**Indoor delivery robot with six lockers**

**Who and why**
- Public offices and hospitals, bought by tender. Porters lose hours carrying post, files and small parcels between floors.
- The robot is a driving base and a locker cabinet that it can leave behind and fetch again, so the base keeps working while staff load or collect.

**Carrying**
- 50 kg in all. Every locker takes a box of 220 × 310 × 150 mm.
- Locker floors lie 400 to 1,100 mm above the ground, for seated users.
- Lockers stay locked without power. A cabinet left standing serves users for 5 hours.
- Any base carries any cabinet.

**Moving**
- 1.2 m/s on dry, hard indoor floors.
- Ramps of 1:12 and thresholds of 10 mm, fully loaded, also when starting against the threshold.
- 9 hours on one charge; recharges without staff.

**Fitting the buildings**
- Passes doors of 900 mm clear width.
- Turns on the spot in a lift car of 1,100 × 1,400 mm.
- At most 1,500 mm high, so people see over it; at most 120 kg empty.

**Safety**
- Emergency stops in reach from front and back.
- No gap that can crush a finger where the base and cabinet meet (25 mm, ISO 13854).

**Service**
- The tender scores repair on site: one technician changes the battery with the robot standing, without lifting gear.

**Business**
- 200 a year.
- Production cost at most EUR 11,000, with tooling spread over three years.
- The maker is a mid-sized equipment firm with machining, sheet metal, welding and assembly. Its regular suppliers cover castings, forgings, plastics by all the usual routes, extrusions, rubber, printed parts, coatings and electronics.

The designer's answer:

**What the buildings allow**

Fully loaded I have 100 kg of robot and 50 kg of parcels, or 1,472 N. A 1:12 ramp takes 122 N of pull and rolling about 29 N more, so 151 N in all. The lift car rules out anything that needs room to steer.

The first question is how the base takes the cabinet along. Towing is simple, but base and cabinet one behind the other come to nearly a metre before the hitch, and such a train can't turn on the spot. I drive the base under the cabinet and lift it clear of its own castors. Two driven wheels on the base's middle line then turn the whole robot about its centre.

Six lockers in one column would need about 172 mm each for the box, door stay and shelf. From a first floor at 493 mm, the sixth would start near 1,350 mm, out of a seated user's reach. Two columns of three put the floors at about 493, 740 and 943 mm.

**Keeping weight on the driven wheels**

Four castors and two drive wheels don't share an uneven floor by themselves. Sprung drive wheels are the usual answer, but a spring set for 100 kg presses no harder at 150 kg, and the ramp would then need a friction of about 0.4. Instead, on each side one rocker carries the drive wheel and front castor, another the rear castor, and links join them. With the castors 70 mm and the drive wheel 90 mm from the pivots, and the links at 60 and 120 mm, the wheel load is 0.78 of the front castor's plus 0.39 of the rear one's. That is about 37% of any central load, a little less with the castors trailing: 510 to 545 N fully loaded, so the ramp needs a friction of about 0.3.

Two 170 mm hub motors do the driving. The ramp asks 151 × 0.085 / 2 = 6.4 N m of each, against 9 N m rated. At 135 rpm they give 1.2 m/s. Their 9 N m spring brakes hold the ramp, which needs 5.2 N m a wheel. A damper on each side slows the rockers, and screw heads in wide holes end their swing.

The rockers and hangers are 5 mm S235, laser cut and bent, with the pivots reamed afterwards so that bends don't decide alignment.

**Lifting in 103 mm**

With the deck down, only 103 mm lie between the top plate and the deck. Four jack screws are the alternative, but they must be kept in step by a belt or by four motors. I choose two scissor frames, driven by one ball screw through a crosshead and two push rods.

Cabinet, parcels and deck weigh about 1,000 N. The cabinet loads only the upper 26 mm of the stroke, but I size the drive to lift this weight from the very bottom. There the arms lie at 12° and the rods at 23°, so the crosshead moves 0.8 × (tan 12° + tan 23°) = 0.51 mm per millimetre of lift and would have to pull 1,960 N. With a 5 mm lead and 90% efficiency that is 1.7 N m at the screw. A 100 W motor at 3,000 rpm gives 0.32 N m, and a 15:1 reducer makes about 4.3 N m of it. Near the top the crosshead moves 1.5 mm per millimetre, which sets the speed: 10 mm/s of lift takes about 2,750 rpm.

With an even load, each outer arm bends with 250 N × 156 mm = 39 N m at its centre bush. In a 24 × 6 mm bar with a 12 mm hole that is 78 MPa, so S355 leaves room for loads to one side. Two 16 mm posts in ball bushings take the sideways loads of driving and carry the hard stops.

The stroke is 50 mm. The first 24 mm reach the parked cabinet, and the other 26 mm lift its castors off the floor. With the deck down, cones and lock pass 7 mm under the cabinet's beams.

**Meeting the cabinet again**

Two 35 mm cones with 13 mm tips enter acetal sockets and forgive about 12 mm each way, though the mast beside the cabinet leaves only about 8 mm on its side. One socket is round; the other is slotted and sets only the heading, so spacing errors don't tie a cabinet to one base. Rubber pads take the weight. A T-shaped head turns 90° over the dock plate, 1 mm clear, so the cabinet can't rock off. Lowered with the head still shut, the deck would pull the standing cabinet against the floor. So with a cabinet on, the controller stops the lift 26 mm down and goes lower only once the servo reports the head open.

The sensor mast stands front left, beside the cabinet, and has to leave forwards. The left leg frame is therefore the right one turned half round, less one low rail, with its cross tubes at the rear. Five spring pins bring power and data across, ground first.

**A cabinet light enough and shut without power**

Aluminium 5052 keeps the mass down: the 1.5 mm skin weighs about 3.6 kg and would weigh 10.6 kg in steel. The legs are steel tube, because they are welded and take the knocks. Doors are flat 2 mm leaves on bought hinges, stiffened by a steel pan behind. Each leaf's blank serves left and right: it is turned over before its studs are welded on. Solenoid latches stay locked without current, and their hand releases lie behind the screwed back cover.

**Covers for 200 a year**

Injection moulds for covers 650 mm wide would weigh heavily on 600 robots in three years. I thermoform them from 3 mm ABS with 3° of draft. Front and rear skirt are cut from one forming, so they share a tool. Screen housing, mast head, lamp lenses and corner pads need bosses or shapes that forming can't give, so they are injection moulded. Structural parts are mostly laser cut and bent, which needs no dedicated moulds; machining is kept mainly for bearing seats, pivots, the lift drive and the docking parts.

**Cables, assembly and service**

The waist shell is wired and tested on the bench, then lowered and plugged in. Cables to wheels and deck hang in loops. The lift is built on the top plate, and the finished wheel units are bolted under it. Light bands and crown close the lift bay once its cables are tied, and the skirts go on after that. The skirts slide off forwards and backwards with the robot standing. The 7.6 kg battery comes out through a rear hatch after four hatch screws, two strap screws and its plugs.

**Check against the brief**

- Payload 50 kg: lift and wheel torque cover it; a loaded endurance run is to be tested.
- Box: met. The tightest locker leaves about 170 mm under the stay, the open door about 250 mm of width, and the shut door's pan about 395 mm of depth.
- Locker floors: met, 493 to 943 mm carried and 26 mm lower parked.
- Locked without power: met by the latch type. Parked service: a 63 Wh pack at about 10 W gives 6 hours; to be tested.
- Any base with any cabinet: provided for by the slotted socket; to be tested across a batch.
- Speed: met by the motors' rating, 1.2 m/s.
- Ramp: met on torque, 6.4 of 9 N m.
- Threshold: missed from a standstill. The peak pull is 2 × 18 / 0.085 = 424 N, which I estimate takes just under 10 mm fully loaded, with a friction of about 0.7. Rolling over 10 mm is to be tested. The base castors must grow from 75 mm, which eases both pull and friction; the castors already swivel within a few millimetres of the skirt, so it must grow with them, and how far has to be worked out with the room under the rockers.
- Run time: not shown. 9 h × 70 W = 630 Wh of the pack's 768 Wh, but computer, sensors, lights and screen are rated at about 55 W, and level driving fully loaded takes 29 N × 1.2 m/s = 35 W more at the wheels. Driving without a pause would thus need 810 Wh, plus what motors and drives lose. How much of a real round is spent standing has to be measured, and the pack must grow if the average exceeds 85 W. Rear contacts allow charging without staff.
- Door: met, 826 mm with castors turned outwards. Lift car: met, a turning circle of about 910 mm.
- Height: met, about 1,320 mm. Mass: estimated at 100 kg; to be weighed.
- Emergency stops: missed. There is one in front and one behind, but they sit 150 mm above the floor, so people must stoop and a seated user may not reach them. The stop circuit is to be validated. A third button must go on top of the mast's head, over 700 mm up, where people standing in front or behind can reach it. The head has to grow to hold it, and whether a seated user reaches it past the cabinet from behind has to be tried.
- Finger gaps: missed as a whole. The parked cabinet stays 30 mm above the rear hump, because 25 mm would leave nothing to spare for tolerances. But the rest pads still close against the beams inside the tunnel, the mast passes the cabinet's side at about 8 mm, and the cabinet's castors and their pedals, when turned inwards, pass the skirt at about 5 mm. The pads need a guard, and how it lets the beams pass over without a new pinch point has to be worked out. The cabinet's mast side must move in by 30 mm, which takes 15 mm from each column, leaves 235 mm for the box and needs tighter bottom corners beside the tunnel. The cabinet's castors must keep 25 mm from the skirt however they turn. Moved out by 20 mm a side they would, but that leaves only 17 mm a side in the door, so whether plain feet can replace them has to be worked out. Until then docking needs supervision.
- Battery change: met in layout; to be timed.
- Cost: not costed; it has to be worked out against the EUR 11,000, tooling included, before release. Formed covers, the shared skirt tool, turned-over doors and bent sheet serve it; the injection moulds work against it.

One weak spot stays open: I estimate that reversing over even a 5 mm lip needs a friction of about 0.7, so the robot takes sills forwards. Stopped astride one, it may be unable to back off, so the larger castors must be worked out for reversing too. Two others I have tackled. On free castors the parked cabinet would roll away down any slope, so all four have brakes, and two of these, diagonally opposite, are set at assembly and stay on. The cones take weight off the floor as they push, so they should still slide the cabinet to centre, which has to be tried fully loaded, also with all four brakes set. It may still be parked only on level floor, because its latches open nowhere else. I estimate that the loaded robot with open doors tips at 11 to 16°, depending on how the castors trail. So the lock board carries a tilt sensor and opens no latch above 3°, and thus none on a 1:12 ramp, which has 4.8°. What pull on an open door tips robot or parked cabinet has to be worked out.

The model that follows doesn't yet have the larger base castors with their skirt, the third stop button, the pads' guard, the narrower cabinet or the wider gap between its castors and the skirt, and I hold back its release until it has them all.

design.py (build123d, millimetres) builds the pieces and their assembly, and ends with product, the parts list, where each made piece names the folder of its shop programs. Its other words: bodies: what moves as one, the first standing still; joins: how the copies of a body hold; joints: a tree, each at 0 in the pose drawn; stops: copies that meet at the end of a range; loops: pins that close a linkage; couples: gears, screws, belts and cables; rolls: how it runs on the floor; order: each copy with the way it comes from, and how far; show: about six seconds of the product at work; along: threaded on before the wire is fixed; carries: the load of its use; yearly: how many are made in a year; spec: the ratings, loads, sizes and flows of such a product; drives: what moves each axis; tools: tool points with their payload; unit: two parts of one bought reducer or screw; harnesses: wires and cables with their ends, holds and runs, cut to length. Part 1 of 6:

FILE: design.py
"""Split-body indoor delivery robot: a driven base whose scissor lift carries a six-door locker cabinet on legs."""
import math
from collections import defaultdict

from build123d import *


CLEAR = {3: 3.4, 4: 4.5, 5: 5.5, 6: 6.6, 8: 9}  # clearance holes, ISO 273 medium
PITCH = {3: 0.5, 4: 0.7, 5: 0.8, 6: 1, 8: 1.25, 10: 1.5}  # ISO 261 coarse
SUNK_HEAD = 9  # ISO 10642 M4
SHOULDER_SCREWS, SHOULDER_PLAY = {4: (8.5, 2.4, 5.5, 6), 5: (11, 2.7, 7, 7), 6: (13, 5.5, 8, 11)}, 0.1  # head, its height, shoulder and thread length: DIN 923 M4 and M5, ISO 7379 8
CLINCH_HOLE = {3: 4.2, 4: 5.4, 6: 8.7}
LEAD_IN, SLIDE_PLAY, BOND, BUSH_FLANGE = 0.5, 0.05, 0.1, 0.9
RIVET_HOLE, INSERT_D = 3.1, 4
DOWEL_D, DOWEL_L, DOWEL_SEAT = 6, 14, 9  # ISO 2338, in reamed holes
DOWEL_SLOT, CUT_SLOT_PLAY = 8, 0.2  # of a piece's two dowels, one places it and the other only clocks it, in a slot
PILOT = 2.3  # for ST2.9 thread-forming screws

# Base covers
BASE_W, BASE_D, BASE_R = 650, 464, 65
CORNER_X, CORNER_Y = BASE_W / 2 - BASE_R, BASE_D / 2 - BASE_R
WALL, DRAFT, MOULD_DRAFT = 3, 3, 1
WALL_GRAIN = 0.1  # what is screwed onto the free face of a formed wall lies on its high spots
SKIRT_Z, SKIRT_ROUND, SEAM_Z, SEAM_GAP = 25, 14, 112, 1
SKIRT_SPLIT_Y, SKIRT_SPLIT_GAP, TONGUE_Y, TONGUE_SLOT = 157, 0.5, 190, (40, 7.5)  # the skirt slides off forward, its rear part backward
BAND_Z, BAND_H, BAND_T, WAIST_TOP, WAIST_ROUND = 190, 36, 3, 232, 6
WAIST_OPEN, MAST_NOTCH, LIDAR_NOTCH = (488, 344, 30), ((-260, -200), (-160, -36)), ((-252, -220), (-185, -140))
BAND_RAMP = (6, 30)  # height and angle of the step under the dark band
GLOW_BEHIND, GLOW_R, GLOW_T, GLOW_TOP, GLOW_END_X, GLOW_END_Y = 6, 44, 3, 314, -247, 168  # the bands lie behind the lidars' axes, so each lidar sees along two sides
LED_X, LED_Y, LED_START_X, LED_LEAD_Y = 262.5, 177, -216, 48  # strip and band are the walls of a gutter under the deck's gap
GLOW_TAB, GLOW_TABS_X, GLOW_TAB_Y = 20, (-170, 170), -60
GLOW_NOTCH_Z, GLOW_NOTCH_R, GLOW_LIDAR_NOTCH, GLOW_CABLE_NOTCH = 290, 3, 18, 8  # for the lidar's bracket and lead, and for the mast's cable
CROWN_Z, CROWN_TOP, CROWN_INSET, CROWN_ROUND = 284, 320, 2, 18
HORN_TOP, HORN_X, HORN_ROUND, HORN_RAKE = 355, 254, 8, 26
HORN_KNEE, HORN_INSET, REAR_HORN_TOP = 302, 2.5, 339  # the parked cabinet stays 30 above the rear hump; ISO 13854 asks for 25
MAST_HORN_Y, REAR_HORN_Y = 30, 146
PAD_W, PAD_H, PAD_Z, PAD_T, PAD_TURN, PAD_SHIFT = 112, 75, 64, 3, 24, -6
DISPLAY_AT, DISPLAY_SIZE, DISPLAY_HOLE = (-145, 148), (118, 46), (112, 40)
STOP_X, START_X, BUTTON_Z, STOP_HOLE, START_HOLE = 140, 178, 150, 22.5, 19.25  # IEC 60947-5-1, 22 mm
BUTTON_PLATE_R, BUTTON_PLATE_T = (24, 18), 2
PORT_AT, PORT_SIZE, PORT_HOLE = (-100, 173), (34, 18), 12
SONAR_Y, SONAR_Z, SONAR_BEZEL_D, SONAR_HOLE, SONAR_D = 147, 154, 58, 25, 19
SMALL_SONAR_X, SMALL_SONAR_Z, SMALL_SONAR_D = 213, 124, 10
AERIALS_X, AERIAL_Z = (-42, 60), 172
RANGER_TURN, RANGER_Z, RANGER_SIZE = 24, 150, (14, 36)
AMBER_X, AMBER_W, AMBER_H = -112, (46, 36), 22
LAMP_Z, LAMP_D = 208, 10
CHARGE_AT, CHARGE_PITCH, CHARGE_BLOCK, CHARGE_SCREW_X, CHARGE_PLATE, PILLAR_L, PILLAR_HOLE = (170, 74), 34, (76, 62, 6), 23, (64, 20, 4), 15, 10
ISOLATOR_X, BRAKE_SWITCH_X = 138, 182
HATCH_OPEN, HATCH_Z, HATCH, HATCH_UP, HATCH_T, HATCH_SCREW = (184, 141, 8), 103.5, (224, 149, 8), 2, 2, (102, 45)

# Chassis
TRAY_T, TRAY_Z, TRAY_X, TRAY_Y = 4, 28, 176, 212
FLOOR_Z = TRAY_Z + TRAY_T
TOP_Z, TOP_T, TOP_SIZE = 194, 10, (584, 388, 24)
LIFT_BASE_Z = TOP_Z + TOP_T
FRAME_POST_D, FRAME_POSTS_AT = 16, [(166, -165), (95, -62), (102, 176)]
COVER_POSTS = [(-252, -20), (-252, 125), (252, 20), (252, -125)]
SKIRT_STUD_AT, SKIRT_FIX_Z, SKIRT_STEEL_T = (90, -202), 60, 4
SKIRT_BRACKET_X, SKIRT_BRACKET_W, SKIRT_BRACKET_SCREW = 125, 24, (12, 202)
SKIRT_HANGER_X, SKIRT_HANGER_Y, SKIRT_HANGER_W, SKIRT_HANGER_KNEE, SKIRT_HANGER_SCREW = 279, 130, 26, (104, 140), (13, -18)
CLEAT, CLEAT_NUT = (19, 22, 2), 12
BATTERY, BATTERY_Y, BATTERY_ROOM, BATTERY_PAD = (130, 260, 135), 52, 1, 2
CRADLE_T, CRADLE_SIDE, CRADLE_LIP, CRADLE_SCREW, STRAP, STRAP_Z, STRAP_SCREW_X = 3, 40, 25, (40, 100), (180, 24, 3), 57, 82
BATTERY_Z, BATTERY_FRONT, BATTERY_BACK = FLOOR_Z + CRADLE_T, BATTERY_Y - BATTERY[1] / 2, BATTERY_Y + BATTERY[1] / 2
COMPUTER_AT, COMPUTER, COMPUTER_HOLES = (-78, -140), (130, 100, 48), (71, 35)
WHEEL_DRIVE_AT, WHEEL_DRIVE, WHEEL_DRIVE_HOLES = (-124, 86), (130, 97, 31), (71, 30)
BOARD_T, BOARD_POST_L, LOCK_POST_L, BOARD_EDGE, BOARD_R, BOARD_HOLE, BOARD_SPAN = 1.6, 12, 8, 5, 3, 3.2, 160
TIE_MOUNT_H, TIE_Z, APRON_TIE_Z, NUT_M4, WASHER_M4, WASHER_M6, RING_LUG = 4, 121, 328, 3.2, 0.8, 1.6, 0.8
POWER_BOARD_AT, POWER_BOARD, CONTROL_BOARD_AT, CONTROL_BOARD = (124, 56), (210, 104), (78, -138), (156, 104)
MAIN_FUSE_AT, FUSE_PEG_D = (-73, 30), 2.4
DROP_X, DROP_DIP, DROP_PITCH, DROP_WINDOW, DROP_HOLE, DROP_HOLE_Z = 245, 30, 30, (18, 10), 25, 204  # each sees the floor from 0.2 to 1.6 m before its castor
DROP_NOSE, BAND_WINDOW = (14, 8, 6), (20, 18, 3)
DROP_BRACKET, DROP_KNEE_Y, DROP_UP, DROP_FOOT = (40, 35, 3), 200, 25, (20, 186)
BUMPER, BUMPER_Y, BUMPER_Z, BUMPER_LEG_X, BUMPER_FOOT, BUMPER_SCREW, SAFETY_EDGE = (510, 20, 3), -216, 98, 140, (40, 24), (24, -199), (14, 11.5)
FAN_AT, FAN_PITCH, FAN_HOLE = (-138, -52), 32, 36
LIFT_CABLE_HOLE, LIMIT_CABLE_HOLE, DATA_HOLE, DECK_CABLE_HOLE, PLUG_HOLE_D = (-155, 60), (151, -78), (-176, -132), (176, 132), 32
STOP_NOTCH = (100, 16)
BUTTON_BRACKET_X, BUTTON_WEB, BUTTON_BRACKET_T, BUTTON_NECK_W, BUTTON_FOOT_Y, BUTTON_SCREW = 114, (84, 38, 8), 4, 32, (-186, -156), (16, -165)

# Drive wheels and suspension
# On each side one rocker carries the drive wheel and the front castor, a second the rear castor, and links join the two.
WHEEL_D, WHEEL_W, WHEEL_X = 170, 50, 240
AXLE_Z, AXLE_D, AXLE_FLATS, AXLE_SHOULDER, AXLE_HALF, AXLE_PITCH, AXLE_NUT = WHEEL_D / 2, 20, 16, 28, 59, 1.5, (30, 10)
CASTER_Y, CASTER_H, CASTER_HOLES, CASTER_D, CASTER_TRAIL, CASTER_SWEEP = 160, 100, (28, 23), 75, 20, 62
ROCKER_Y, ROCKER_Z, ROCKER_T, ROCKER_HALF, ROCKER_SEAT, ROCKER_EYE = 90, 42, 5, 46, 64, 13
ROCKER_LINK_Y, ROCKER_LINK_L, ROCKER_LINK_W = -30, 34, 20  # the rear rocker turns half as far as the front one
CHEEK_LOW, CHEEK_TOP, ROCKER_TUBE = 72, 115, (14, 1.5)
ROCKER_STOP_R, ROCKER_STOP_HOLE, ROCKER_STOP_HEAD, ROCKER_MID = 40, 17, 10, -1.4  # a 15 mm sill turns the front rocker 3.5 degrees up and 6.3 down
ROCKER_SWING = 2 * math.degrees(math.asin((ROCKER_STOP_HOLE - ROCKER_STOP_HEAD) / 4 / ROCKER_STOP_R))
HANGER_HALF, HANGER_EAR_Y, HANGER_ARCH, HANGER_SCREW, HANGER_DOWEL_Y = 39.5, (32, 104), (48, 140), (14, 52), 94  # 0.6 a side to the bushes' flanges takes the folds' scatter
DAMPER_LOW, DAMPER_HIGH, DAMPER_D, DAMPER_ROD_D, DAMPER_BODY_L, DAMPER_EYE_T, DAMPER_SPACER = (32, 85), (-44, 166), 15, 6, 72, 5, 6
DAMPER_IN, DAMPER_OUT, DAMPER_PISTON = 15, 10, (10, 35, 40)
DAMPER_SEAT = (14, 6.4, 6)  # clamped under the upper screw's shoulder, it spreads the damper's moment on the hanger

# Lift deck
STROKE, OVERRUN = 50, 2
DECK_Z, DECK_T, DECK = 357, 8, (482, 366, 45)
DECK_TOP = DECK_Z + DECK_T
DECK_GAP, APRON_INSET, APRON_ROUND, APRON_Z, APRON_OPEN = 4, -1, 4, 310, (436, 316, 16)  # flush with the deck: no ledge to shear a finger
APRON_SCREWS = [(x, y) for x in (-160, 0, 160) for y in (-165, 165)]
RISER_X, RISER_Y, RISER_TOP, RISER_T, RISER_FOOT, RISER_SCREW = 172, 181, 404, 3, 22, (185, 150)
REST, REST_AT = (50, 14, 6), (138, 168)  # between the heads of the side frames' screws
CONE_X, CONE_D, CONE_TIP, CONE_H, CONE_LAND, CONE_PILOT, CONE_THREAD = 150, 35, 13, 23, 12, (16, 2.5), 16
TWIST_HEAD, TWIST_RAMP, TWIST_PLAY, TWIST_FLOAT, TWIST_SCREW_PITCH, TWIST_THREAD, TWIST_TURN = (112, 30, 8), 1.5, 1, 0.5, 10, 10, 90
TWIST_D, TWIST_COLLAR_D, TWIST_BUSH_D, TWIST_PIN_D, TWIST_PIN_PITCH, TWIST_PIN_L = 20, 30, 22, 4, 16, 5
BRIDGE_T, BRIDGE_W, BRIDGE_HALF, BRIDGE_TOP, BRIDGE_SCREW = 4, 52, 30, 400, (16, 47)
SERVO, SERVO_X, SERVO_TOP, SERVO_HORN, SERVO_HOLES = (40, 20, 37), 10, 10, 15, (25, 5)
DOCK_AT, DOCK_WINDOW, DOCK_PITCH = (-25, 132), (37, 17), 52
CAMERA, CAMERA_PITCH, CAMERA_SCREW_IN, CAMERA_PLUG_IN, CAMERA_WINDOW = (90, 44, 28), 45, 12, 37, (84, 16)
DECK_CAMERA_Y, RISER_WINDOW_Z = 2 * RISER_T - RISER_Y, 385

# Scissor lift
ARM_L, ARM_W, ARM_T, CROSS_AT, LINK_L = 320, 24, 6, 256, 90
PIVOT_X, PIVOT_H, PIN_D, PIN_PLAY, BUSH_D = -160, 18, 10, 0.03, 12
PIN_HEAD, CLIP_GROOVE, PIN_TAIL = (15, 3), (8, 1.05), 2.5  # DIN 6799 8
LINK_Y, INNER_Y, RAIL_Y, OUTER_Y = 85, 92, 99, 110
RAIL_T, RAIL_WAIST, RAIL_SCREWS_X, TRACK_X = 10, 14, (-120, 0, 95), (134, 156)
ROLLER_D, ROLLER_STUD, TRACK_PLAY, END_PLAY, PRESS = 19, 8, 0.2, 0.5, 0.04
ROLLER_W, ROLLER_STAND, ROLLER_SHANK, ROLLER_THREAD, ROLLER_SPACER_L = 11, 0.6, 20, 10, 4.5  # cam follower KR19
SCREW_Z, SCREW_LEAD, REDUCTION = 240.5, 5, 15
CROSS_SHAFT_D, CROSS_THREAD, TRUNNION_IN = 16, 11, 18
CROSSHEAD, CROSSHEAD_Z, NUT_D, NUT_PCD, RUNNER_HOLES = (32, 168, 41), 220, 28, 38, (10, 22.5)  # DIN 69051 nut 16 x 5
WAY_X, WAY_W, WAY_SCREWS_X, WAY_ROWS, WAY_DOWELS_X, WAY_DOWEL_UP = (97, 207), 42, (112, 152, 192), 23, (124, 180), 3  # guide rail MGW15
NUT_THREAD, RETAINER_THREAD = 13, 11
MOUNT_X, MOUNT, MOTOR_PILOT, MOTOR_PCD, MOUNT_SCREW_Y = 0, (15, 90, 70), 50, 70, 36  # 60 mm servo flange
FIXED_X, FIXED_T, FREE_X, FREE_T, BLOCK_W, BLOCK_H, BLOCK_SCREW_Y = 72, 22, 208, 14, 64, 57, 24
FIXED_BEARING, FREE_BEARING, RETAINER, RETAINER_SCREW = (12, 28, 8), (10, 26, 8), (3, 56, 38), (21, 12)
FIXED_FOOT, FIXED_FORK, FIXED_SCREW, FIXED_DOWEL_Y, FREE_DOWEL_Y, MOUNT_DOWEL_Y = (98, 44, 14), 63, (40, 13), 20, 12, 15
REDUCER_L, MOTOR_L, SHOULDER, FLOAT, FOOT_THREAD = 70, 120, 2, 2, 14
DECK_POSTS, DECK_POST_D, DECK_COLLAR_D, BUSHING_H, BUSHING_PCD = [(-176, 138), (176, -138)], 16, 24, 37, 38
POST_SEAT = (16, 4.5)  # a flat seat, on which each post floats 0.5 each way until it is tightened
LIFT_DRIVE_AT, LIFT_DRIVE, LIFT_DRIVE_HOLE_X = (-45, 64), (66, 44, 26), 39
FLAG_Y, FLAG_W, LIMIT_PITCH = -48, 8, 19

LOW_PIN_Z, HIGH_PIN_Z = LIFT_BASE_Z + PIVOT_H, DECK_Z - PIVOT_H
ARM_ANGLE = math.asin((HIGH_PIN_Z - LOW_PIN_Z) / ARM_L)
ROLLER_X = PIVOT_X + ARM_L * math.cos(ARM_ANGLE)
CENTRE_X, CENTRE_Z = (PIVOT_X + ROLLER_X) / 2, (LOW_PIN_Z + HIGH_PIN_Z) / 2
CROSS_X, CROSS_Z = PIVOT_X + CROSS_AT * math.cos(ARM_ANGLE), LOW_PIN_Z + CROSS_AT * math.sin(ARM_ANGLE)
LINK_ANGLE = math.asin((CROSS_Z - SCREW_Z) / LINK_L)
PUSH_X = CROSS_X + LINK_L * math.cos(LINK_ANGLE)
LOW_ARM = math.asin((HIGH_PIN_Z - STROKE - LOW_PIN_Z) / ARM_L)
LOW_LINK = math.asin((LOW_PIN_Z + CROSS_AT * math.sin(LOW_ARM) - SCREW_Z) / LINK_L)
PUSH_TRAVEL = PIVOT_X + CROSS_AT * math.cos(LOW_ARM) + LINK_L * math.cos(LOW_LINK) - PUSH_X

# Lidars and sensor mast
LIDAR_AT, LIDAR_D, LIDAR_Z, LIDAR_TOP, LIDAR_PITCH = (-274, -195), 50, 235, 305, 24
LIDAR_WEB_X, LIDAR_FOOT_X, LIDAR_FOOT_Y, LIDAR_BRACKET_W, LIDAR_BRACKET_T = -244, -230, (-177, -165), 24, 3
MAST_AT, MAST, MAST_WALL, MAST_Z, MAST_TOP, MAST_PORT_Y, MAST_THREAD = (-296, -110), (32, 110, 14), 2, 333, 606, 36, 16
MAST_WEB_X, MAST_FOOT_X, MAST_FOOT_Y, MAST_BRACKET_W, MAST_BRACKET_T, MAST_CABLE_D, MAST_CABLE_Y = -252, -232, (-140, -110, -80), 90, 6, 22, -102
MAST_WINDOW, MAST_WINDOW_Z, MAST_KNEE_Z, MAST_SEAT_X = (36, 30, 8), 244, 294, -266
COLLAR, COLLAR_TOP = (44, 134, 19), 420
HEAD_AT, HEAD, HEAD_SEAM, HEAD_TOP, HEAD_ROUND, HEAD_WALL = (-313, -110), (68, 130, 20), 620, 707, 17, 2.5
HEAD_CAMERA_X, HEAD_CAMERA_Z, HEAD_SCREW_Y, HEAD_LIP = -338, 650, 22, 12
HEAD_LUG, HEAD_LUG_X, HEAD_RIB, HEAD_RIB_X, HEAD_RIB_Y = (3.8, 10, 1), 27.6, (3.4, 2, 0.6), 30, 3.7
HEAD_SLOT_AT, HEAD_SLOT, HEAD_SLOT_TURN = (-311, 634), (24, 4), -40

# Cabinet
CAB_X, CAB_W, CAB_Z, CAB_TOP, CAB_R = 37, 612, 395, 1149, 72
CAB_FRONT, SKIN_FRONT, SKIN_BACK, CAB_BACK, BACK_ROUND = -225, -205, 198, 236, 36
CAB_H, CAB_MID = CAB_TOP - CAB_Z, (CAB_TOP + CAB_Z) / 2
SHEET_T, RIM_W, RIM_NOSE, RIM_TONGUE, TUNNEL_X = 1.5, 16, (10, 4), 9, 184
SKIN_PLAY = 1.2  # round the back wall, and round the rim's tongue, where adhesive fills it
SEAMS_Z, DOOR_GAP, DOOR_Y, DOOR_T, DOOR_CORNER = (493, 739.5, 942.5), 3, -223, 2, 2.5
STRIP_T, STRIP_SLOT_AT, STRIP_SLOT = 4, (209, 441), (26, 5)
SKIN_SCREWS_Y, SKIN_SCREW_Z, LEG_HOLE, LEG_HOLE_DIP = (-165, -88), 487, (37, 28), 37
HINGE_GAP = 4.5
OPENING_HALF = CAB_W / 2 - RIM_W
DOOR_HALF = OPENING_HALF - HINGE_GAP
DOOR_R = CAB_R - RIM_W - DOOR_GAP

# Inside the cabinet
LINER_HALF, LINER_Z, LINER_GAP, DIVIDER_HALF, DIVIDER_Y, BACK_Y, BACK_T = 291, 451, 12, 26, -217.5, 196, 2
SHELF_FRONT, SHELF_FLANGE, SHELF_LIP, SHELF_RIVETS_Y, SHELF_RIVET_DROP = -219, 18, 10, (-125, 125), 11
HINGES_Z, HINGE_L, HINGE_W, HINGE_T, KNUCKLE_D, KNUCKLES, DOOR_SWING = (640, 841, 1012), 120, 16, 1, 4, 7, 105
HINGE_SLOT_L, HINGE_SLOT_OUT, HINGE_SLOTS_Z = 7.5, 10.5, (-48, 0, 48)  # slots set each door and each striker by 1.5 each way
PAN_HALF, PAN_T, PAN_DEPTH, PAN_HEEL, PAN_STUDS = 80, 1.5, 19, 30, (98, 62)
STUD_L, STUD_FLANGE, STUD_SLOT, FLANGE_NUT_H = 8, (5.5, 0.8), (8.5, 5.8), 4.65  # ISO 13918 PT M4, DIN 6923
STRIKER_X, STRIKER, STRIKER_SWING, STRIKER_ROOT, STRIKER_NECK = 14, (30, 20), 1, 140, 6
STAY_W, STAY_T, STAY_DROP, STAY_PIVOT_IN, STAY_POST_Y, STAY_POST_D, STAY_FLOAT = 14, 2, 17, 12, -172, 24, 1.5
STAY_PIVOT_HOLE = 4.3  # ISO 273 fine, so that the pivot screw's shoulder has a seat
LATCH_WINDOW, LATCH_WINDOW_Y, LATCH_COVER, LATCH_COVER_PITCH = (80, 70, 6), -98, (92, 100, 6), 86
LATCH, LATCH_Y, LATCH_THROW, LATCH_SCREWS = (16, 66, 58), -213, 7, [(30, -20), (56, 20)]
BOLT_IN, BOLT_W, HOOK_Z, SEAL = 9, 5, 4, (10, 5)
RELEASE_D, RELEASE_AT = 8, (17, 22)  # with the back cover unscrewed, a rod reaches each latch's hand release
BEAM, BEAM_WALL, BEAM_L, BEAM_HOLE = 35, 2, 540, 10.5  # bore and holes take 2.5 of error between the two weldments
SILL_T, SILL_W, SILL_TOP, SILL_HALF, SILL_SCREWS_Y, SILL_SCREW_Z, SILL_LUG = 2, 42, 474, 193, (-128, 0, 128), 464, 24
BOSS_D, BOSS_PILOT = 12, 8
DOCK_PLATE_Z, DOCK_PLATE_T, DOCK_PLATE_W, TWIST_WINDOW, PAD_PLATE_Z, PAD_PLATE_W = 414, 4, 380, (150, 76, 20), 420, 80
SOCKET_D, SOCKET_FLANGE, SOCKET_PCD, SOCKET_H, SOCKET_PLAY, SOCKET_SLOT, SOCKET_LEAD = 46, 66, 56, 16, 0.4, 3, 1
LOCK_BOARD_AT, LOCK_BOARD, LOOM_HOLE_D = (-75, 841), (110, 130), 22
SOCKET_PEGS, SOCKET_PEG_D = [(-25, -59.7), (-4, -59.7), *[(-49.7, y) for y in (-27.3, -16.7, 16.7, 27.3)]], 3  # Micro-Fit 43045
SCREEN_LOOM_Z, DOCK_LOOM_Z = 1100, 462
SPEAKER_AT, SPEAKER_PITCH = (-150, 1020), 62
STANDBY_AT, STANDBY, STANDBY_HOLES = (-150, 650), (140, 76, 24), (76, 26)
BACK_POSTS = [(CAB_X + x, z) for x in (-230, 230) for z in (470, 1070)]
ROOF_BLOCK, ROOF_SCREW_X = (116, 56, 6), 48
BEAM_Z = RISER_TOP + REST[2]
BEAM_TOP = BEAM_Z + BEAM
LINER_TOP = CAB_TOP - SHEET_T - LINER_GAP
CEILINGS_Z = (SEAMS_Z[1] - SHEET_T / 2, SEAMS_Z[2] - SHEET_T / 2, LINER_TOP - SHEET_T)
LATCHES_Z = [z - STAY_DROP - PAN_HALF for z in CEILINGS_Z]

# Side frames
LEG_D, LEG_WALL, LEG_BEND, LEG_X, LEG_Y, UPRIGHT_Y = 25, 2, 50, 370, 178, 85
LEG_FOOT_Z, LOW_RAIL_Z, SIDE_RAIL_Z, RUNG_Z, COPE_LAND, COPE_D = 110, 138, 225, 352, 6, 25.2
LEG_END_X, LEG_BOLTS_MID, PLUG_L = 75, REST_AT[0], 117
LEG_BOLTS_X = (LEG_BOLTS_MID - CAB_X, LEG_BOLTS_MID + CAB_X)  # so one beam with three holes serves both sides
LEG_TOP_Z = BEAM_Z + BEAM_WALL + LEG_D / 2
FOOT_WHEEL_D, FOOT_TRAIL, FOOT_CLEAR, FOOT_PLUG, FOOT_STEM_L = 50, 18, 26, (2, 20), 15
FOOT_TURNS = (-15, -10, 90, 80)

# Screen
SCREEN, SCREEN_TILT, SCREEN_FOOT = (288, 186, 24), 50, (-200, 1180)
BEZEL_H, SCREEN_H, SCREEN_WALL, BEZEL_ROUND, SCREEN_BACK_ROUND = 14, 34, 2.5, 7, 12
GLASS, GLASS_UP, PANEL = (245, 158, 2), 5, (229, 149, 16)  # 10.1 inch 16:10 module
BEZEL_SCREWS = [(x, GLASS_UP + y) for x in (-130, 130) for y in (-55, 55)]
NECK_W, NECK_FRONT, NECK_BACK, NECK_ROUND, NECK_SCREWS, NECK_CABLE_D = 100, -78, -98, 6, (30, 8), 20
NECK_Y, SCREEN_PLUG_UP, NECK_PLATE, NECK_PLATE_T = -120, -28, (80, 30, 3), 3

ADD, CUT, KEEP = Mode.ADD, Mode.SUBTRACT, Mode.INTERSECT
X, Y, Z = Vector(1, 0, 0), Vector(0, 1, 0), Vector(0, 0, 1)
SIDES = (-1, 1)
SLOPE = math.tan(math.radians(DRAFT))
HALF_TURNS = (Location(), Rot(0, 0, 180))


# ---------------------------------------------------------------- planes, sketches and features

def level(z):
    """Sketch in x and y; extrudes upward."""
    return Plane.XY.offset(z)


def side_plane(x):
    """Sketch in y and z; extrudes toward +x."""
    return Plane.YZ.offset(x)


def front_plane(y):
    """Sketch in x and z; extrudes toward -y."""
    return Plane.XZ.offset(-y)


def at(point, up=Z, along=None):
    return Plane(Vector(point), x_dir=along, z_dir=up).location


def spot(place, *point):
    return (place * Pos(*point)).position


def four(x, y, centre=(0, 0)):
    return [(centre[0] + i * x, centre[1] + j * y) for i in SIDES for j in SIDES]


def pair(pitch, centre=(0, 0)):
    return [(centre[0] + side * pitch / 2, centre[1]) for side in SIDES]


def both_sides(points):
    return [(side * x, y) for x, y in points for side in SIDES]


def grown(size, by):
    """A rounded rectangle's sizes, larger by that much all round."""
    return size[0] + 2 * by, size[1] + 2 * by, size[2] + by


def circle_of(pcd, count, start=45, centre=(0, 0)):
    turns = [math.radians(start + k * 360 / count) for k in range(count)]
    return [(centre[0] + pcd / 2 * math.cos(a), centre[1] + pcd / 2 * math.sin(a)) for a in turns]


def outline(corners):
    """A polygon; a third number rounds that corner."""
    area = sum(a[0] * b[1] - a[1] * b[0] for a, b in zip(corners, [*corners[1:], corners[0]]))
    with BuildSketch() as sketch:
        Polygon(*[c[:2] for c in corners[::1 if area > 0 else -1]], align=None)
        for x, y, radius in (c for c in corners if len(c) > 2):
            fillet(sketch.vertices().sort_by_distance((x, y, 0))[0], radius)
    return sketch.sketch


def folded(path, thickness, radius=None):
    """The section of a sheet whose middle follows the path, with that inside radius at each bend."""
    radius, points = radius or thickness, [Vector(*p) for p in path]
    ways = [(b - a).normalized() for a, b in zip(points, points[1:])]
    faces = {-1: [], 1: []}
    for point, before, after in zip(points, [ways[0], *ways], [*ways, ways[-1]]):
        turn = before.cross(after).Z
        for side in SIDES:
            p = point + Z.cross(before + after) * (side * thickness / 2 / (1 + before.dot(after)))
            faces[side].append((p.X, p.Y, radius + thickness * (turn * side < 0)) if abs(turn) > 0.01 else (p.X, p.Y))
    return outline(faces[-1] + faces[1][::-1])


def rounded(width, height, radius, *centres):
    with BuildSketch() as sketch:
        with Locations(*(centres or [(0, 0)])):
            RectangleRounded(width, height, radius)
    return sketch.sketch


def slot(length, width, centre=(0, 0), turn=0):
    with BuildSketch() as sketch:
        with Locations(centre):
            SlotOverall(length, width, rotation=turn)
    return sketch.sketch


def discs(d, centres):
    with BuildSketch() as sketch:
        with Locations(*centres):
            Circle(d / 2)
    return sketch.sketch


def pad(sketch, plane, amount, mode=ADD):
    extrude(plane * sketch, amount, dir=plane.z_dir, mode=mode)


def holes(d, centres, plane, depth):
    pad(discs(d, centres), plane, depth, CUT)


def boss(d, z0, z1, mode=ADD, centres=((0, 0),)):
    pad(discs(d, centres), level(z0), z1 - z0, mode)


def block(xs, ys, zs, mode=ADD):
    with Locations(tuple(sum(span) / 2 for span in (xs, ys, zs))):
        Box(*(abs(span[1] - span[0]) for span in (xs, ys, zs)), mode=mode)


def about(middle, size):
    return middle - size / 2, middle + size / 2


def turned(profile, mode=ADD):
    """Revolves (radius, z) corners about z."""
    revolve(Plane.XZ * outline(profile), Axis.Z, mode=mode)


def blind_threads(size, centres, plane, depth):
    """Tapped holes that go in against the plane's normal; the drill runs three pitches deeper."""
    core, drilled = (size - PITCH[size]) / 2, depth + 3 * PITCH[size]
    section = outline([(0, 0), (0, -drilled - 0.6 * core), (core, -drilled), (core, -depth), (size / 2, -depth), (size / 2, 0)])
    for centre in centres:
        place = plane.location * Pos(*centre)
        revolve(place * (Plane.XZ * section), Axis(place.position, plane.z_dir), mode=CUT)


def blind_holes(d, centres, plane, depth):
    """Holes that go in against the plane's normal and end in the drill's point."""
    section = outline([(0, 0), (0, -depth - 0.3 * d), (d / 2, -depth), (d / 2, 0)])
    for centre in centres:
        place = plane.location * Pos(*centre)
        revolve(place * (Plane.XZ * section), Axis(place.position, plane.z_dir), mode=CUT)


def lead_in(builder, d):
    """Chamfers both mouths of every bore of that diameter."""
    chamfer([e for e in builder.edges().filter_by(GeomType.CIRCLE) if abs(e.radius - d / 2) < 0.01], LEAD_IN)


def creases(solid):
    """The edges at which two faces meet at an angle."""
    normals = lambda edge: [face.normal_at(edge @ 0.5) for face in solid.faces() if edge in face.edges()]
    return [edge for edge in solid.edges() if Vector.dot(*normals(edge)) < 0.99]


def hexagon(flats, z0, z1, mode=ADD):
    with BuildSketch() as sketch:
        RegularPolygon(flats / 2, 6, major_radius=False)
    pad(sketch.sketch, level(z0), z1 - z0, mode)


def tub(size, z0, z1, inset=0, edge=0, centre=(0, 0), angle=DRAFT):
    """A drafted body, size (width, depth, corner radius) less the inset at z0, narrowing to z1, where its edge is rounded."""
    width, depth, radius = size
    with BuildPart() as body:
        pad(rounded(width - 2 * inset, depth - 2 * inset, radius - inset, centre), level(z0), z1 - z0)
        draft([f for f in body.faces() if abs(f.normal_at().Z) < 0.5], Plane((0, 0, z0), z_dir=(0, 0, z1 - z0)), angle)
        if edge:
            fillet(body.edges().group_by(Axis.Z)[-1 if z1 > z0 else 0], edge)
    return body.part


def drafted_boss(d, root, tip, centres, mode=ADD):
    """A moulded boss or cored hole, of that diameter at its tip."""
    wider = d / 2 + abs(tip - root) * math.tan(math.radians(MOULD_DRAFT))
    for x, y in centres:
        revolve(Pos(x, y) * (Plane.XZ * outline([(0, root), (wider, root), (d / 2, tip), (0, tip)])), Axis((x, y, 0), Z), mode=mode)


def on_shell(turn, across, z, corner=False, out=0):
    """A place on the base's drafted wall, z outward and y up. Turn 0 is the front, 90 the right; a corner's turn is about its centre."""
    lean = DRAFT if z > SEAM_Z else -DRAFT
    reach = BASE_R if corner else (BASE_D if turn % 180 == 0 else BASE_W) / 2
    sine, cosine = math.sin(math.radians(turn)), math.cos(math.radians(turn))
    centre = Pos(math.copysign(CORNER_X, sine), -math.copysign(CORNER_Y, cosine)) if corner else Location()
    return centre * Rot(0, 0, turn) * Pos(across, abs(z - SEAM_Z) * SLOPE - reach, z) * Rot(90 - lean, 0, 0) * Pos(0, 0, out)


def wall_holes(d, places, depth=2 * WALL):
    for place in places:
        holes(d, [(0, 0)], Plane(place).offset(1), -depth)


BASE = (BASE_W, BASE_D, BASE_R)
CORNER_TURNS = (45, 135, 225, 315)
STOP_PLACES = [on_shell(turn, STOP_X, BUTTON_Z) for turn in (0, 180)]
START_PLACES = [on_shell(turn, START_X, BUTTON_Z) for turn in (0, 180)]  # power in front, reset at the rear
SONAR_PLACES = [on_shell(turn, side * SONAR_Y, SONAR_Z) for turn in (90, 270) for side in SIDES]
LAMP_PLACES = [on_shell(turn, 0, LAMP_Z, True, -BAND_T) for turn in CORNER_TURNS]
RANGER_PLACE = on_shell(RANGER_TURN, 0, RANGER_Z, True)
PORT_PLACE = on_shell(90, *PORT_AT)
DISPLAY_PLACE = on_shell(0, *DISPLAY_AT)
SMALL_SONAR_PLACES = [on_shell(turn, side * SMALL_SONAR_X, SMALL_SONAR_Z) for turn in (0, 180) for side in SIDES]
DROP_HOLE_PLACES = [on_shell(turn, side * DROP_X, DROP_HOLE_Z, out=-BAND_T) for turn in (0, 180) for side in SIDES]
CHARGE_PLACE = on_shell(180, -CHARGE_AT[0], CHARGE_AT[1])
CHARGE_POLES, CHARGE_SCREWS = [(0, y) for y in about(0, CHARGE_PITCH)], four(CHARGE_SCREW_X, CHARGE_PITCH / 2)
ISOLATOR_PLACE, BRAKE_SWITCH_PLACE = (on_shell(180, -x, BUTTON_Z) for x in (ISOLATOR_X, BRAKE_SWITCH_X))
HATCH_PLACE, HATCH_DEPTH = at((0, BASE_D / 2, HATCH_Z), Y, -X), 12
HATCH_FIXINGS = [on_shell(180, x, z) for x, z in four(*HATCH_SCREW, (0, HATCH_Z))]
REAR_SKIRT_FIXINGS = [on_shell(180, -side * SKIRT_BRACKET_X, SKIRT_FIX_Z) for side in SIDES]
CLEAT_PLACES = [on_shell(side * 90, side * (SKIRT_HANGER_Y - SKIRT_STEEL_T / 2), SKIRT_FIX_Z, out=-WALL) * HALF_TURNS[side < 0] for side in SIDES]
SCREEN_PLACE = Pos(CAB_X, *SCREEN_FOOT) * Rot(SCREEN_TILT, 0, 0) * Pos(0, SCREEN[1] / 2, 0)
GLOW_X, GLOW_Y = (-axis - GLOW_BEHIND - GLOW_T / 2 for axis in LIDAR_AT)


# ---------------------------------------------------------------- base covers

def skirt_body(inset=0, past=0):
    return tub(BASE, SEAM_Z + past, SKIRT_Z + inset, inset - past * SLOPE, SKIRT_ROUND - inset)


def belly_opening(end):
    """The skirt's floor is open but for a flange outside the wheels and a tongue under each end of the tray, with open slots for the screws there."""
    with BuildSketch() as sketch:
        Rectangle(2 * WHEEL_X, 2 * TONGUE_Y)
        with Locations(*pair(2 * WHEEL_X)):
            SlotOverall(2 * (CASTER_Y + CASTER_SWEEP), 2 * CASTER_SWEEP, rotation=90)
        with Locations(*[(x, y - end * (TONGUE_SLOT[0] - TONGUE_SLOT[1]) / 2) for x, y in (SKIRT_STUDS + BUMPER_SCREWS if end < 0 else SKIRT_BRACKET_SCREWS)]):
            SlotOverall(*TONGUE_SLOT, rotation=90)
    return sketch.sketch


def skirt_part(end):
    with BuildPart() as part:
        add(skirt_body())
        add(skirt_body(WALL, 1), mode=CUT)
        pad(belly_opening(end), level(SKIRT_Z), SKIRT_ROUND / 2, CUT)
        block((-BASE_W, BASE_W), (SKIRT_SPLIT_Y + end * SKIRT_SPLIT_GAP / 2, end * BASE_D), (0, WAIST_TOP), KEEP)
    return part.part


def make_skirt():
    return skirt_part(-1)


def make_rear_skirt():
    with BuildPart() as part:
        add(skirt_part(1))
        pad(rounded(*HATCH_OPEN), Plane(HATCH_PLACE), -HATCH_DEPTH, CUT)
        wall_holes(PILLAR_HOLE, [CHARGE_PLACE * Pos(*p) for p in CHARGE_POLES])
        wall_holes(CLEAR[4], [CHARGE_PLACE * Pos(*p) for p in CHARGE_SCREWS] + HATCH_FIXINGS[::2] + REAR_SKIRT_FIXINGS)
    return part.part


def waist_body(inset=0, past=0):
    z0, knee = SEAM_Z + SEAM_GAP - past, BAND_Z - BAND_RAMP[0] - inset * math.tan(math.radians(BAND_RAMP[1] / 2))
    less = inset + (z0 - SEAM_Z) * SLOPE
    with BuildPart() as body:
        add(tub(BASE, z0, knee, less))
        add(tub(BASE, knee, knee + BAND_RAMP[0], less + (knee - z0) * SLOPE, angle=BAND_RAMP[1]))
        add(tub(BASE, z0, WAIST_TOP - inset, less + BAND_T, WAIST_ROUND - inset))
    return body.part


def waist_opening():
    with BuildSketch() as sketch:
        RectangleRounded(*WAIST_OPEN)
        for xs, ys in (MAST_NOTCH, LIDAR_NOTCH):
            with Locations(*[(side * sum(xs) / 2, side * sum(ys) / 2) for side in SIDES]):
                RectangleRounded(xs[1] - xs[0], ys[1] - ys[0], 3)
    return sketch.sketch


def glow_slots():
    with BuildSketch() as sketch:
        for side in SIDES:
            with Locations(*[(x, side * GLOW_Y) for x in GLOW_TABS_X]):
                SlotOverall(GLOW_TAB + 4, GLOW_T + 0.4)
            with Locations((side * GLOW_X, side * GLOW_TAB_Y)):
                SlotOverall(GLOW_TAB + 4, GLOW_T + 0.4, rotation=90)
    return sketch.sketch


def make_waist_shell():
    with BuildPart() as part:
        add(waist_body())
        add(waist_body(WALL, 1), mode=CUT)
        pad(waist_opening(), level(WAIST_TOP), -WALL, CUT)
        pad(glow_slots(), level(WAIST_TOP), -WALL, CUT)
        holes(CLEAR[4], COVER_POSTS, level(WAIST_TOP), -WALL)
        pad(rounded(*DISPLAY_HOLE, 4), Plane(DISPLAY_PLACE).offset(1), -2 * WALL, CUT)
        pad(rounded(*HATCH_OPEN), Plane(HATCH_PLACE), -HATCH_DEPTH, CUT)
        wall_holes(STOP_HOLE, [*STOP_PLACES, ISOLATOR_PLACE, BRAKE_SWITCH_PLACE])
        wall_holes(START_HOLE, START_PLACES)
        wall_holes(SONAR_HOLE, SONAR_PLACES)
        wall_holes(PORT_HOLE, [PORT_PLACE, RANGER_PLACE])
        wall_holes(LAMP_D, LAMP_PLACES)
        wall_holes(SMALL_SONAR_D, SMALL_SONAR_PLACES)
        wall_holes(DROP_HOLE, DROP_HOLE_PLACES)
        wall_holes(CLEAR[4], HATCH_FIXINGS[1::2])
    return part.part


def horn(end_y, height, inset, past):
    """The hump over the front left lidar; it ends end_y in front of the middle."""
    z0, top, rake = CROWN_Z - past, height - inset, math.radians(HORN_RAKE)
    front = lambda z: CROWN_INSET - BASE_D / 2 + (z - HORN_KNEE) * math.tan(rake) + inset / math.cos(rake)
    back = lambda z: -end_y - (z - CROWN_TOP) * math.tan(rake / 2) - inset / math.cos(rake / 2)
    with BuildPart() as body:
        add(tub(BASE, z0, top, HORN_INSET + inset - past * SLOPE))
        pad(outline([(front(z0), z0), (back(z0), z0), (back(top), top), (front(top), top)]), side_plane(0), -BASE_W, KEEP)
        pad(outline([(-BASE_W, z0), (-HORN_X - inset + (height - z0) * 2 * SLOPE, z0), (-HORN_X - inset + inset * 2 * SLOPE, top), (-BASE_W, top)]), front_plane(0), BASE_D, KEEP)
        fillet([e for e in creases(body.part) if (e @ 0.5).Z > z0 + 1], HORN_ROUND - inset)
    return body.part


def crown_body(inset=0, past=0):
    with BuildPart() as body:
        add(tub(BASE, CROWN_Z - past, CROWN_TOP - inset, CROWN_INSET + inset - past * SLOPE, CROWN_ROUND - inset))
        add(horn(MAST_HORN_Y, HORN_TOP, inset, past))
        add(horn(REAR_HORN_Y, REAR_HORN_TOP, inset, past), rotation=(0, 0, 180))
    return body.part


def deck_opening():
    return rounded(*grown(DECK, DECK_GAP))


def mast_opening():
    return rounded(*grown(MAST, 0.5), MAST_AT)


def make_crown():
    with BuildPart() as part:
        add(crown_body())
        add(crown_body(WALL, 1), mode=CUT)
        pad(deck_opening(), level(CROWN_Z), HORN_TOP, CUT)
        pad(mast_opening(), level(CROWN_TOP), HORN_TOP, CUT)
        holes(CLEAR[4], COVER_POSTS, level(CROWN_TOP), -WALL)
    return part.part


def band_strip(length):
    with BuildPart() as part:
        block(about(0, length), about(0, BAND_H - 1), (0, BAND_T))
    return part.part


def make_long_band():
    """The drop sensors look through its open windows."""
    with BuildPart() as part:
        add(band_strip(2 * CORNER_X - 0.5))
        pad(rounded(*BAND_WINDOW, *pair(2 * DROP_X, (0, DROP_HOLE_Z - BAND_Z - BAND_H / 2))), level(0), BAND_T, CUT)
    return part.part


def make_short_band():
    return band_strip(2 * CORNER_Y - 0.5)


def make_lamp_lens():
    """A quarter of the dark band, about the corner's centre, bulging toward +x."""
    low, high = BAND_Z + 0.5, BAND_Z + BAND_H - 0.5
    r0, r1 = (BASE_R + BOND - (z - SEAM_Z) * SLOPE for z in (low, high))
    taper = BAND_T * math.tan(math.radians(MOULD_DRAFT))
    with BuildPart() as part:
        revolve(Rot(0, 0, -45) * (Plane.XZ * outline([(r0 - BAND_T, 0), (r0, taper), (r1, high - low - taper), (r1 - BAND_T, high - low)])), Axis.Z, 90)
    return part.part


def make_reflector():
    (top, bottom), half = AMBER_W, AMBER_H / 2
    with BuildPart() as part:
        pad(outline([(-bottom / 2, -half, 3), (bottom / 2, -half, 3), (top / 2, half, 3), (-top / 2, half, 3)]), level(0), 2)
    return part.part


def make_light_band():
    """Behind the crown's lip it rises past the raised apron's edge, and so keeps fingers out of the lift"""
    deep = GLOW_TOP - GLOW_NOTCH_Z
    with BuildPart() as part:
        pad(folded([(GLOW_END_X, -GLOW_Y), (GLOW_X, -GLOW_Y), (GLOW_X, GLOW_END_Y)], GLOW_T, GLOW_R), level(WAIST_TOP), GLOW_TOP - WAIST_TOP)
        for x in GLOW_TABS_X:
            block(about(x, GLOW_TAB), about(-GLOW_Y, GLOW_T), (WAIST_TOP - WALL, WAIST_TOP))
        block(about(GLOW_X, GLOW_T), about(GLOW_TAB_Y, GLOW_TAB), (WAIST_TOP - WALL, WAIST_TOP))
        for y, width in ((GLOW_END_Y, 2 * GLOW_LIDAR_NOTCH), (-MAST_CABLE_Y, GLOW_CABLE_NOTCH)):
            pad(rounded(width, 2 * deep, GLOW_NOTCH_R, (y, GLOW_TOP)), side_plane(GLOW_X - GLOW_T / 2), GLOW_T, CUT)
    return part.part


def pad_place(side):
    return Pos(side * CORNER_X, -CORNER_Y, PAD_Z) * Rot(0, 0, side * PAD_TURN) * Rot(90, 0, 0)


def corner_pad(side):
    here = pad_place(side).inverse()
    with BuildPart() as part:
        pad(rounded(PAD_W, PAD_H, PAD_H / 2 - 0.5, (side * PAD_SHIFT, 0)), level(0), 2 * BASE_R)
        add(here * skirt_body(-PAD_T), mode=KEEP)
        add(here * skirt_body(), mode=CUT)
    return part.part


def make_right_pad():
    return corner_pad(1)


def make_left_pad():
    with BuildPart() as part:
        mirror(corner_pad(1), Plane.YZ)
    return part.part


def make_button_plate():
    pitch, (big, small) = START_X - STOP_X, BUTTON_PLATE_R
    sine = (big - small) / pitch
    cosine = math.sqrt(1 - sine ** 2)
    with BuildPart() as part:
        boss(2 * big, 0, BUTTON_PLATE_T)
        boss(2 * small, 0, BUTTON_PLATE_T, centres=[(pitch, 0)])
        pad(outline([(big * sine, -big * cosine), (pitch + small * sine, -small * cosine), (pitch + small * sine, small * cosine), (big * sine, big * cosine)]), level(0), BUTTON_PLATE_T)
        holes(STOP_HOLE, [(0, 0)], level(0), BUTTON_PLATE_T)
        holes(START_HOLE, [(pitch, 0)], level(0), BUTTON_PLATE_T)
    return part.part


SONAR_BEZEL = [(SONAR_HOLE / 2 - 0.7, -6), (SONAR_HOLE / 2 - 0.2, -5.5), (SONAR_HOLE / 2 - 0.2, 0), (SONAR_BEZEL_D / 2, 0), (SONAR_BEZEL_D / 2, 2), (SONAR_BEZEL_D / 2 - 4, 4)]


def lathe_piece(profile, bore=0, taps=()):
    """A turned piece from its outer (radius, z) corners, with a through bore or blind threads (size, end, depth)."""
    (_, z0), (_, z1) = profile[0], profile[-1]
    with BuildPart() as part:
        turned([(bore / 2, z0), *profile, (bore / 2, z1)])
        for size, end, depth in taps:
            blind_threads(size, [(0, 0)], Plane((0, 0, z1 if end > 0 else z0), z_dir=(0, 0, end)), depth)
    return part.part


def make_sonar_bezel():
    return lathe_piece(SONAR_BEZEL, SONAR_D)


def make_charge_block():
    width, height, thick = CHARGE_BLOCK
    with BuildPart() as part:
        pad(rounded(width, height, 8), level(0), thick)
        holes(CLEAR[4], CHARGE_SCREWS, level(0), thick)
        holes(PILLAR_HOLE, CHARGE_POLES, level(0), thick)
    return part.part


def make_charge_contact():
    """The outer screws hold it; the middle one clamps it to a brass pillar, with no plastic in the joint."""
    width, height, thick = CHARGE_PLATE
    with BuildPart() as part:
        pad(rounded(width, height, 4), level(0), thick)
        with Locations(level(thick)), GridLocations(CHARGE_SCREW_X, 0, 3, 1):
            CounterSinkHole(CLEAR[4] / 2, SUNK_HEAD / 2, counter_sink_angle=90)
    return part.part


def hatch_path():
    low, high = about(HATCH_Z + HATCH_UP, HATCH[1])
    return [((BASE_D + HATCH_T) / 2 + WALL_GRAIN - abs(z - SEAM_Z) * SLOPE, z) for z in (low - 1, SEAM_Z, high + 1)]

def make_battery_hatch():
    """It covers the opening through which the pack slides out and a hand reaches the fuses."""
    with BuildPart() as part:
        pad(folded(hatch_path(), HATCH_T), side_plane(-HATCH[0] / 2), HATCH[0])
        pad(rounded(*HATCH, (0, HATCH_UP)), Plane(HATCH_PLACE).offset(HATCH_DEPTH), -2 * HATCH_DEPTH, KEEP)
        wall_holes(CLEAR[5], [place * Pos(0, 0, HATCH_T) for place in HATCH_FIXINGS])
    return part.part


# ---------------------------------------------------------------- sensor mast

def mast_section():
    """An extrusion with two open screw ports at the core size of M5."""
    with BuildSketch() as sketch:
        RectangleRounded(*MAST)
        RectangleRounded(*grown(MAST, -MAST_WALL), mode=CUT)
        for side in SIDES:
            with Locations((0, side * MAST_PORT_Y)):
                Circle(5)
            with Locations((0, side * (MAST_PORT_Y + MAST[1] / 2 - 1) / 2)):
                Rectangle(3, MAST[1] / 2 - 1 - MAST_PORT_Y)
            with Locations((0, side * MAST_PORT_Y)):
                Circle((5 - PITCH[5]) / 2, mode=CUT)
            with Locations((0, side * (MAST_PORT_Y - 3))):
                Rectangle(2, 6, mode=CUT)
    return sketch.sketch


def make_mast():
    length, ports = MAST_TOP - MAST_Z, [(0, side * MAST_PORT_Y) for side in SIDES]
    with BuildPart() as part:
        pad(mast_section(), level(0), length)
        holes(5, ports, level(0), MAST_THREAD)
        holes(5, ports, level(length), -MAST_THREAD)
    return part.part


def collar_body(inset=0):
    height = COLLAR_TOP - HORN_TOP
    with BuildPart() as body:
        for z, size in ((0, COLLAR), (0.4 * height, grown(COLLAR, -0.5)), (height, grown(MAST, HEAD_WALL + 0.2))):
            with BuildSketch(level(z)):
                RectangleRounded(*grown(size, -inset))
        loft(ruled=True)
    return body.part


def make_mast_collar():
    with BuildPart() as part:
        add(collar_body())
        add(collar_body(HEAD_WALL), mode=CUT)
    return part.part


HEAD_MAST_X, HEAD_RISE, CAMERA_RISE = MAST_AT[0] - HEAD_AT[0], HEAD_SEAM - MAST_TOP, HEAD_CAMERA_Z - MAST_TOP
HEAD_CAMERA_SCREWS = [(HEAD_CAMERA_X + CAMERA_SCREW_IN - HEAD_AT[0], side * CAMERA_PITCH / 2) for side in SIDES]


def head_tray(inset=0):
    with BuildPart() as body:
        with BuildSketch(level(WALL if inset else 0)):
            with Locations((4.7, 0)):
                RectangleRounded(*grown((HEAD[0] - 10, HEAD[1] - 10, HEAD[2] - 4), -inset))
        with BuildSketch(level(HEAD_RISE)):
            RectangleRounded(*grown(HEAD, -inset))
        loft(ruled=True)
    return body.part


def head_base_moulding():
    with BuildPart() as part:
        add(head_tray())
        add(head_tray(HEAD_WALL), mode=CUT)
        for side in SIDES:
            add(tub(HEAD_LUG, WALL, HEAD_RISE + HEAD_LIP, centre=(HEAD_LUG_X, side * HEAD_SCREW_Y), angle=MOULD_DRAFT))
            for y in about(side * HEAD_SCREW_Y, 2 * HEAD_RIB_Y):
                add(tub(HEAD_RIB, WALL, HEAD_RISE + HEAD_LIP, centre=(HEAD_RIB_X, y), angle=MOULD_DRAFT))
        drafted_boss(11, WALL, CAMERA_RISE, HEAD_CAMERA_SCREWS)
        drafted_boss(6.5, 0, CAMERA_RISE - WALL, HEAD_CAMERA_SCREWS, CUT)
        holes(CLEAR[3], HEAD_CAMERA_SCREWS, level(0), CAMERA_RISE)
        holes(CLEAR[5], [(HEAD_MAST_X, side * MAST_PORT_Y) for side in SIDES], level(0), WALL)
        pad(rounded(MAST_CABLE_D, MAST_CABLE_D, 4, (HEAD_MAST_X - 2, 0)), level(0), WALL, CUT)
    return part.part


def make_head_base():
    with BuildPart() as part:
        add(head_base_moulding())
        holes(INSERT_D, [(side * HEAD_SCREW_Y, HEAD_RISE + HEAD_LIP / 2) for side in SIDES], side_plane(HEAD[0] / 2), -10)
    return part.part


def hood_body(inset=0):
    return tub(HEAD, 0, HEAD_TOP - HEAD_SEAM - inset, inset, HEAD_ROUND - inset, angle=MOULD_DRAFT)


def hood_windows():
    """The camera's window, and the slanted slot, each with the plane that it leaves from."""
    return [(slot(*CAMERA_WINDOW, (0, HEAD_CAMERA_Z + CAMERA[2] / 2 - HEAD_SEAM)), Plane((0, 0, 0), x_dir=-Y, z_dir=-X)),
            (slot(*HEAD_SLOT, (HEAD_SLOT_AT[0] - HEAD_AT[0], HEAD_SLOT_AT[1] - HEAD_SEAM), HEAD_SLOT_TURN), front_plane(0))]


def hood_moulding():
    with BuildPart() as part:
        add(hood_body())
        add(hood_body(HEAD_WALL), mode=CUT)
        for window, plane in hood_windows():
            pad(window, plane, HEAD[1], CUT)
    return part.part


def make_head_hood():
    with BuildPart() as part:
        add(hood_moulding())
        holes(3.2, [(side * HEAD_SCREW_Y, HEAD_LIP / 2) for side in SIDES], side_plane(0), HEAD[0])
    return part.part


def make_mast_bracket():
    t, web = MAST_BRACKET_T, MAST_WEB_X + MAST_BRACKET_T / 2
    path = [(MAST_FOOT_X + 14, LIFT_BASE_Z + t / 2), (web, LIFT_BASE_Z + t / 2), (web, MAST_KNEE_Z), (MAST_SEAT_X, MAST_Z - t / 2), (MAST_AT[0] - MAST[0] / 2, MAST_Z - t / 2)]
    with BuildPart() as part:
        pad(folded(path, t), front_plane(MAST_AT[1] + MAST_BRACKET_W / 2), MAST_BRACKET_W)
        holes(CLEAR[6], [(MAST_FOOT_X, y) for y in MAST_FOOT_Y], level(LIFT_BASE_Z), t)
        holes(CLEAR[5], [(MAST_AT[0], MAST_AT[1] + side * MAST_PORT_Y) for side in SIDES], level(MAST_Z), -t)
        holes(MAST_CABLE_D, [MAST_AT], level(MAST_Z), -t)
        pad(rounded(*MAST_WINDOW, (MAST_AT[1], MAST_WINDOW_Z)), side_plane(MAST_WEB_X), t, CUT)
    return part.part


def make_lidar_bracket():
    """Its web stands in the quarter that the lidar doesn't scan."""
    t, web, reach = LIDAR_BRACKET_T, LIDAR_WEB_X - LIDAR_BRACKET_T / 2, LIDAR_PITCH / 2 + 5
    (x, y), back = LIDAR_AT, (sum(LIDAR_FOOT_Y) + LIDAR_BRACKET_W) / 2
    path = [(LIDAR_FOOT_X + 7, LIFT_BASE_Z + t / 2), (web, LIFT_BASE_Z + t / 2), (web, LIDAR_TOP + t / 2), (x + reach, LIDAR_TOP + t / 2)]
    with BuildPart() as part:
        pad(folded(path, t), front_plane(back), LIDAR_BRACKET_W)
        pad(outline([(x + reach, back), (x - reach, back, 12), (x - reach, y - 6, 4), (x + reach, y - 6, 4)]), level(LIDAR_TOP), t)
        holes(CLEAR[4], [(LIDAR_FOOT_X, foot) for foot in LIDAR_FOOT_Y], level(LIFT_BASE_Z), t)
        holes(CLEAR[3], pair(LIDAR_PITCH, LIDAR_AT), level(LIDAR_TOP), t)
    return part.part


# ---------------------------------------------------------------- chassis

def board_holes(size):
    x, y = (side / 2 - BOARD_EDGE for side in size)
    return four(x, y) + [(0, -y), (0, y)] * (size[0] > BOARD_SPAN)


BOARD_Z = TRAY_Z + BOARD_POST_L
POWER_BOARD_PLACE, CONTROL_BOARD_PLACE = Pos(*POWER_BOARD_AT, BOARD_Z) * Rot(0, 0, -90), Pos(*CONTROL_BOARD_AT, BOARD_Z)
FRAME_POSTS, SKIRT_STUDS = both_sides(FRAME_POSTS_AT), both_sides([SKIRT_STUD_AT])
SKIRT_BRACKET_SCREWS = both_sides(pair(SKIRT_BRACKET_SCREW[0], (SKIRT_BRACKET_X, SKIRT_BRACKET_SCREW[1])))
SKIRT_HANGER_PLACES, SKIRT_HANGER_HOLES = [Pos(0, SKIRT_HANGER_Y) * turn for turn in HALF_TURNS], pair(SKIRT_HANGER_SCREW[0], (SKIRT_HANGER_X, SKIRT_HANGER_SCREW[1]))
SKIRT_HANGER_SCREWS = [tuple(spot(place, *hole))[:2] for place in SKIRT_HANGER_PLACES for hole in SKIRT_HANGER_HOLES]
BUTTON_FOOT_HOLES = pair(BUTTON_SCREW[0], (BUTTON_BRACKET_X + BUTTON_NECK_W / 2, BUTTON_SCREW[1]))
BUTTON_FEET = [(side * x, side * y) for side in SIDES for x, y in BUTTON_FOOT_HOLES]
BOARD_POSTS = [tuple(spot(place, *hole))[:2] for place, size in ((POWER_BOARD_PLACE, POWER_BOARD), (CONTROL_BOARD_PLACE, CONTROL_BOARD)) for hole in board_holes(size)]
UNIT_SCREWS = four(*COMPUTER_HOLES, COMPUTER_AT) + four(*WHEEL_DRIVE_HOLES[::-1], WHEEL_DRIVE_AT)
FAN_SCREWS = four(FAN_PITCH / 2, FAN_PITCH / 2, FAN_AT)
CRADLE_SCREWS = four(*CRADLE_SCREW, (0, BATTERY_Y))
BUMPER_SCREWS = both_sides(pair(BUMPER_SCREW[0], (BUMPER_LEG_X, BUMPER_SCREW[1])))
DROP_FEET = [hole for centre in four(DROP_X, DROP_FOOT[1]) for hole in pair(DROP_FOOT[0], centre)]
HANGER_SCREWS, HANGER_DOWELS = both_sides(four(*HANGER_SCREW, (WHEEL_X, 0))), both_sides(four(HANGER_SCREW[0], HANGER_DOWEL_Y, (WHEEL_X, 0)))
LIMITS_X = (PUSH_X - FLAG_W / 2, PUSH_X + PUSH_TRAVEL + FLAG_W / 2)  # the flag's edge cuts each beam at the end of the stroke
WAY_SCREWS = [(x, y) for x in WAY_SCREWS_X for y in about(0, WAY_ROWS)]
LIMIT_SCREWS = [(x, FLAG_Y + side * LIMIT_PITCH / 2) for x in LIMITS_X for side in SIDES]
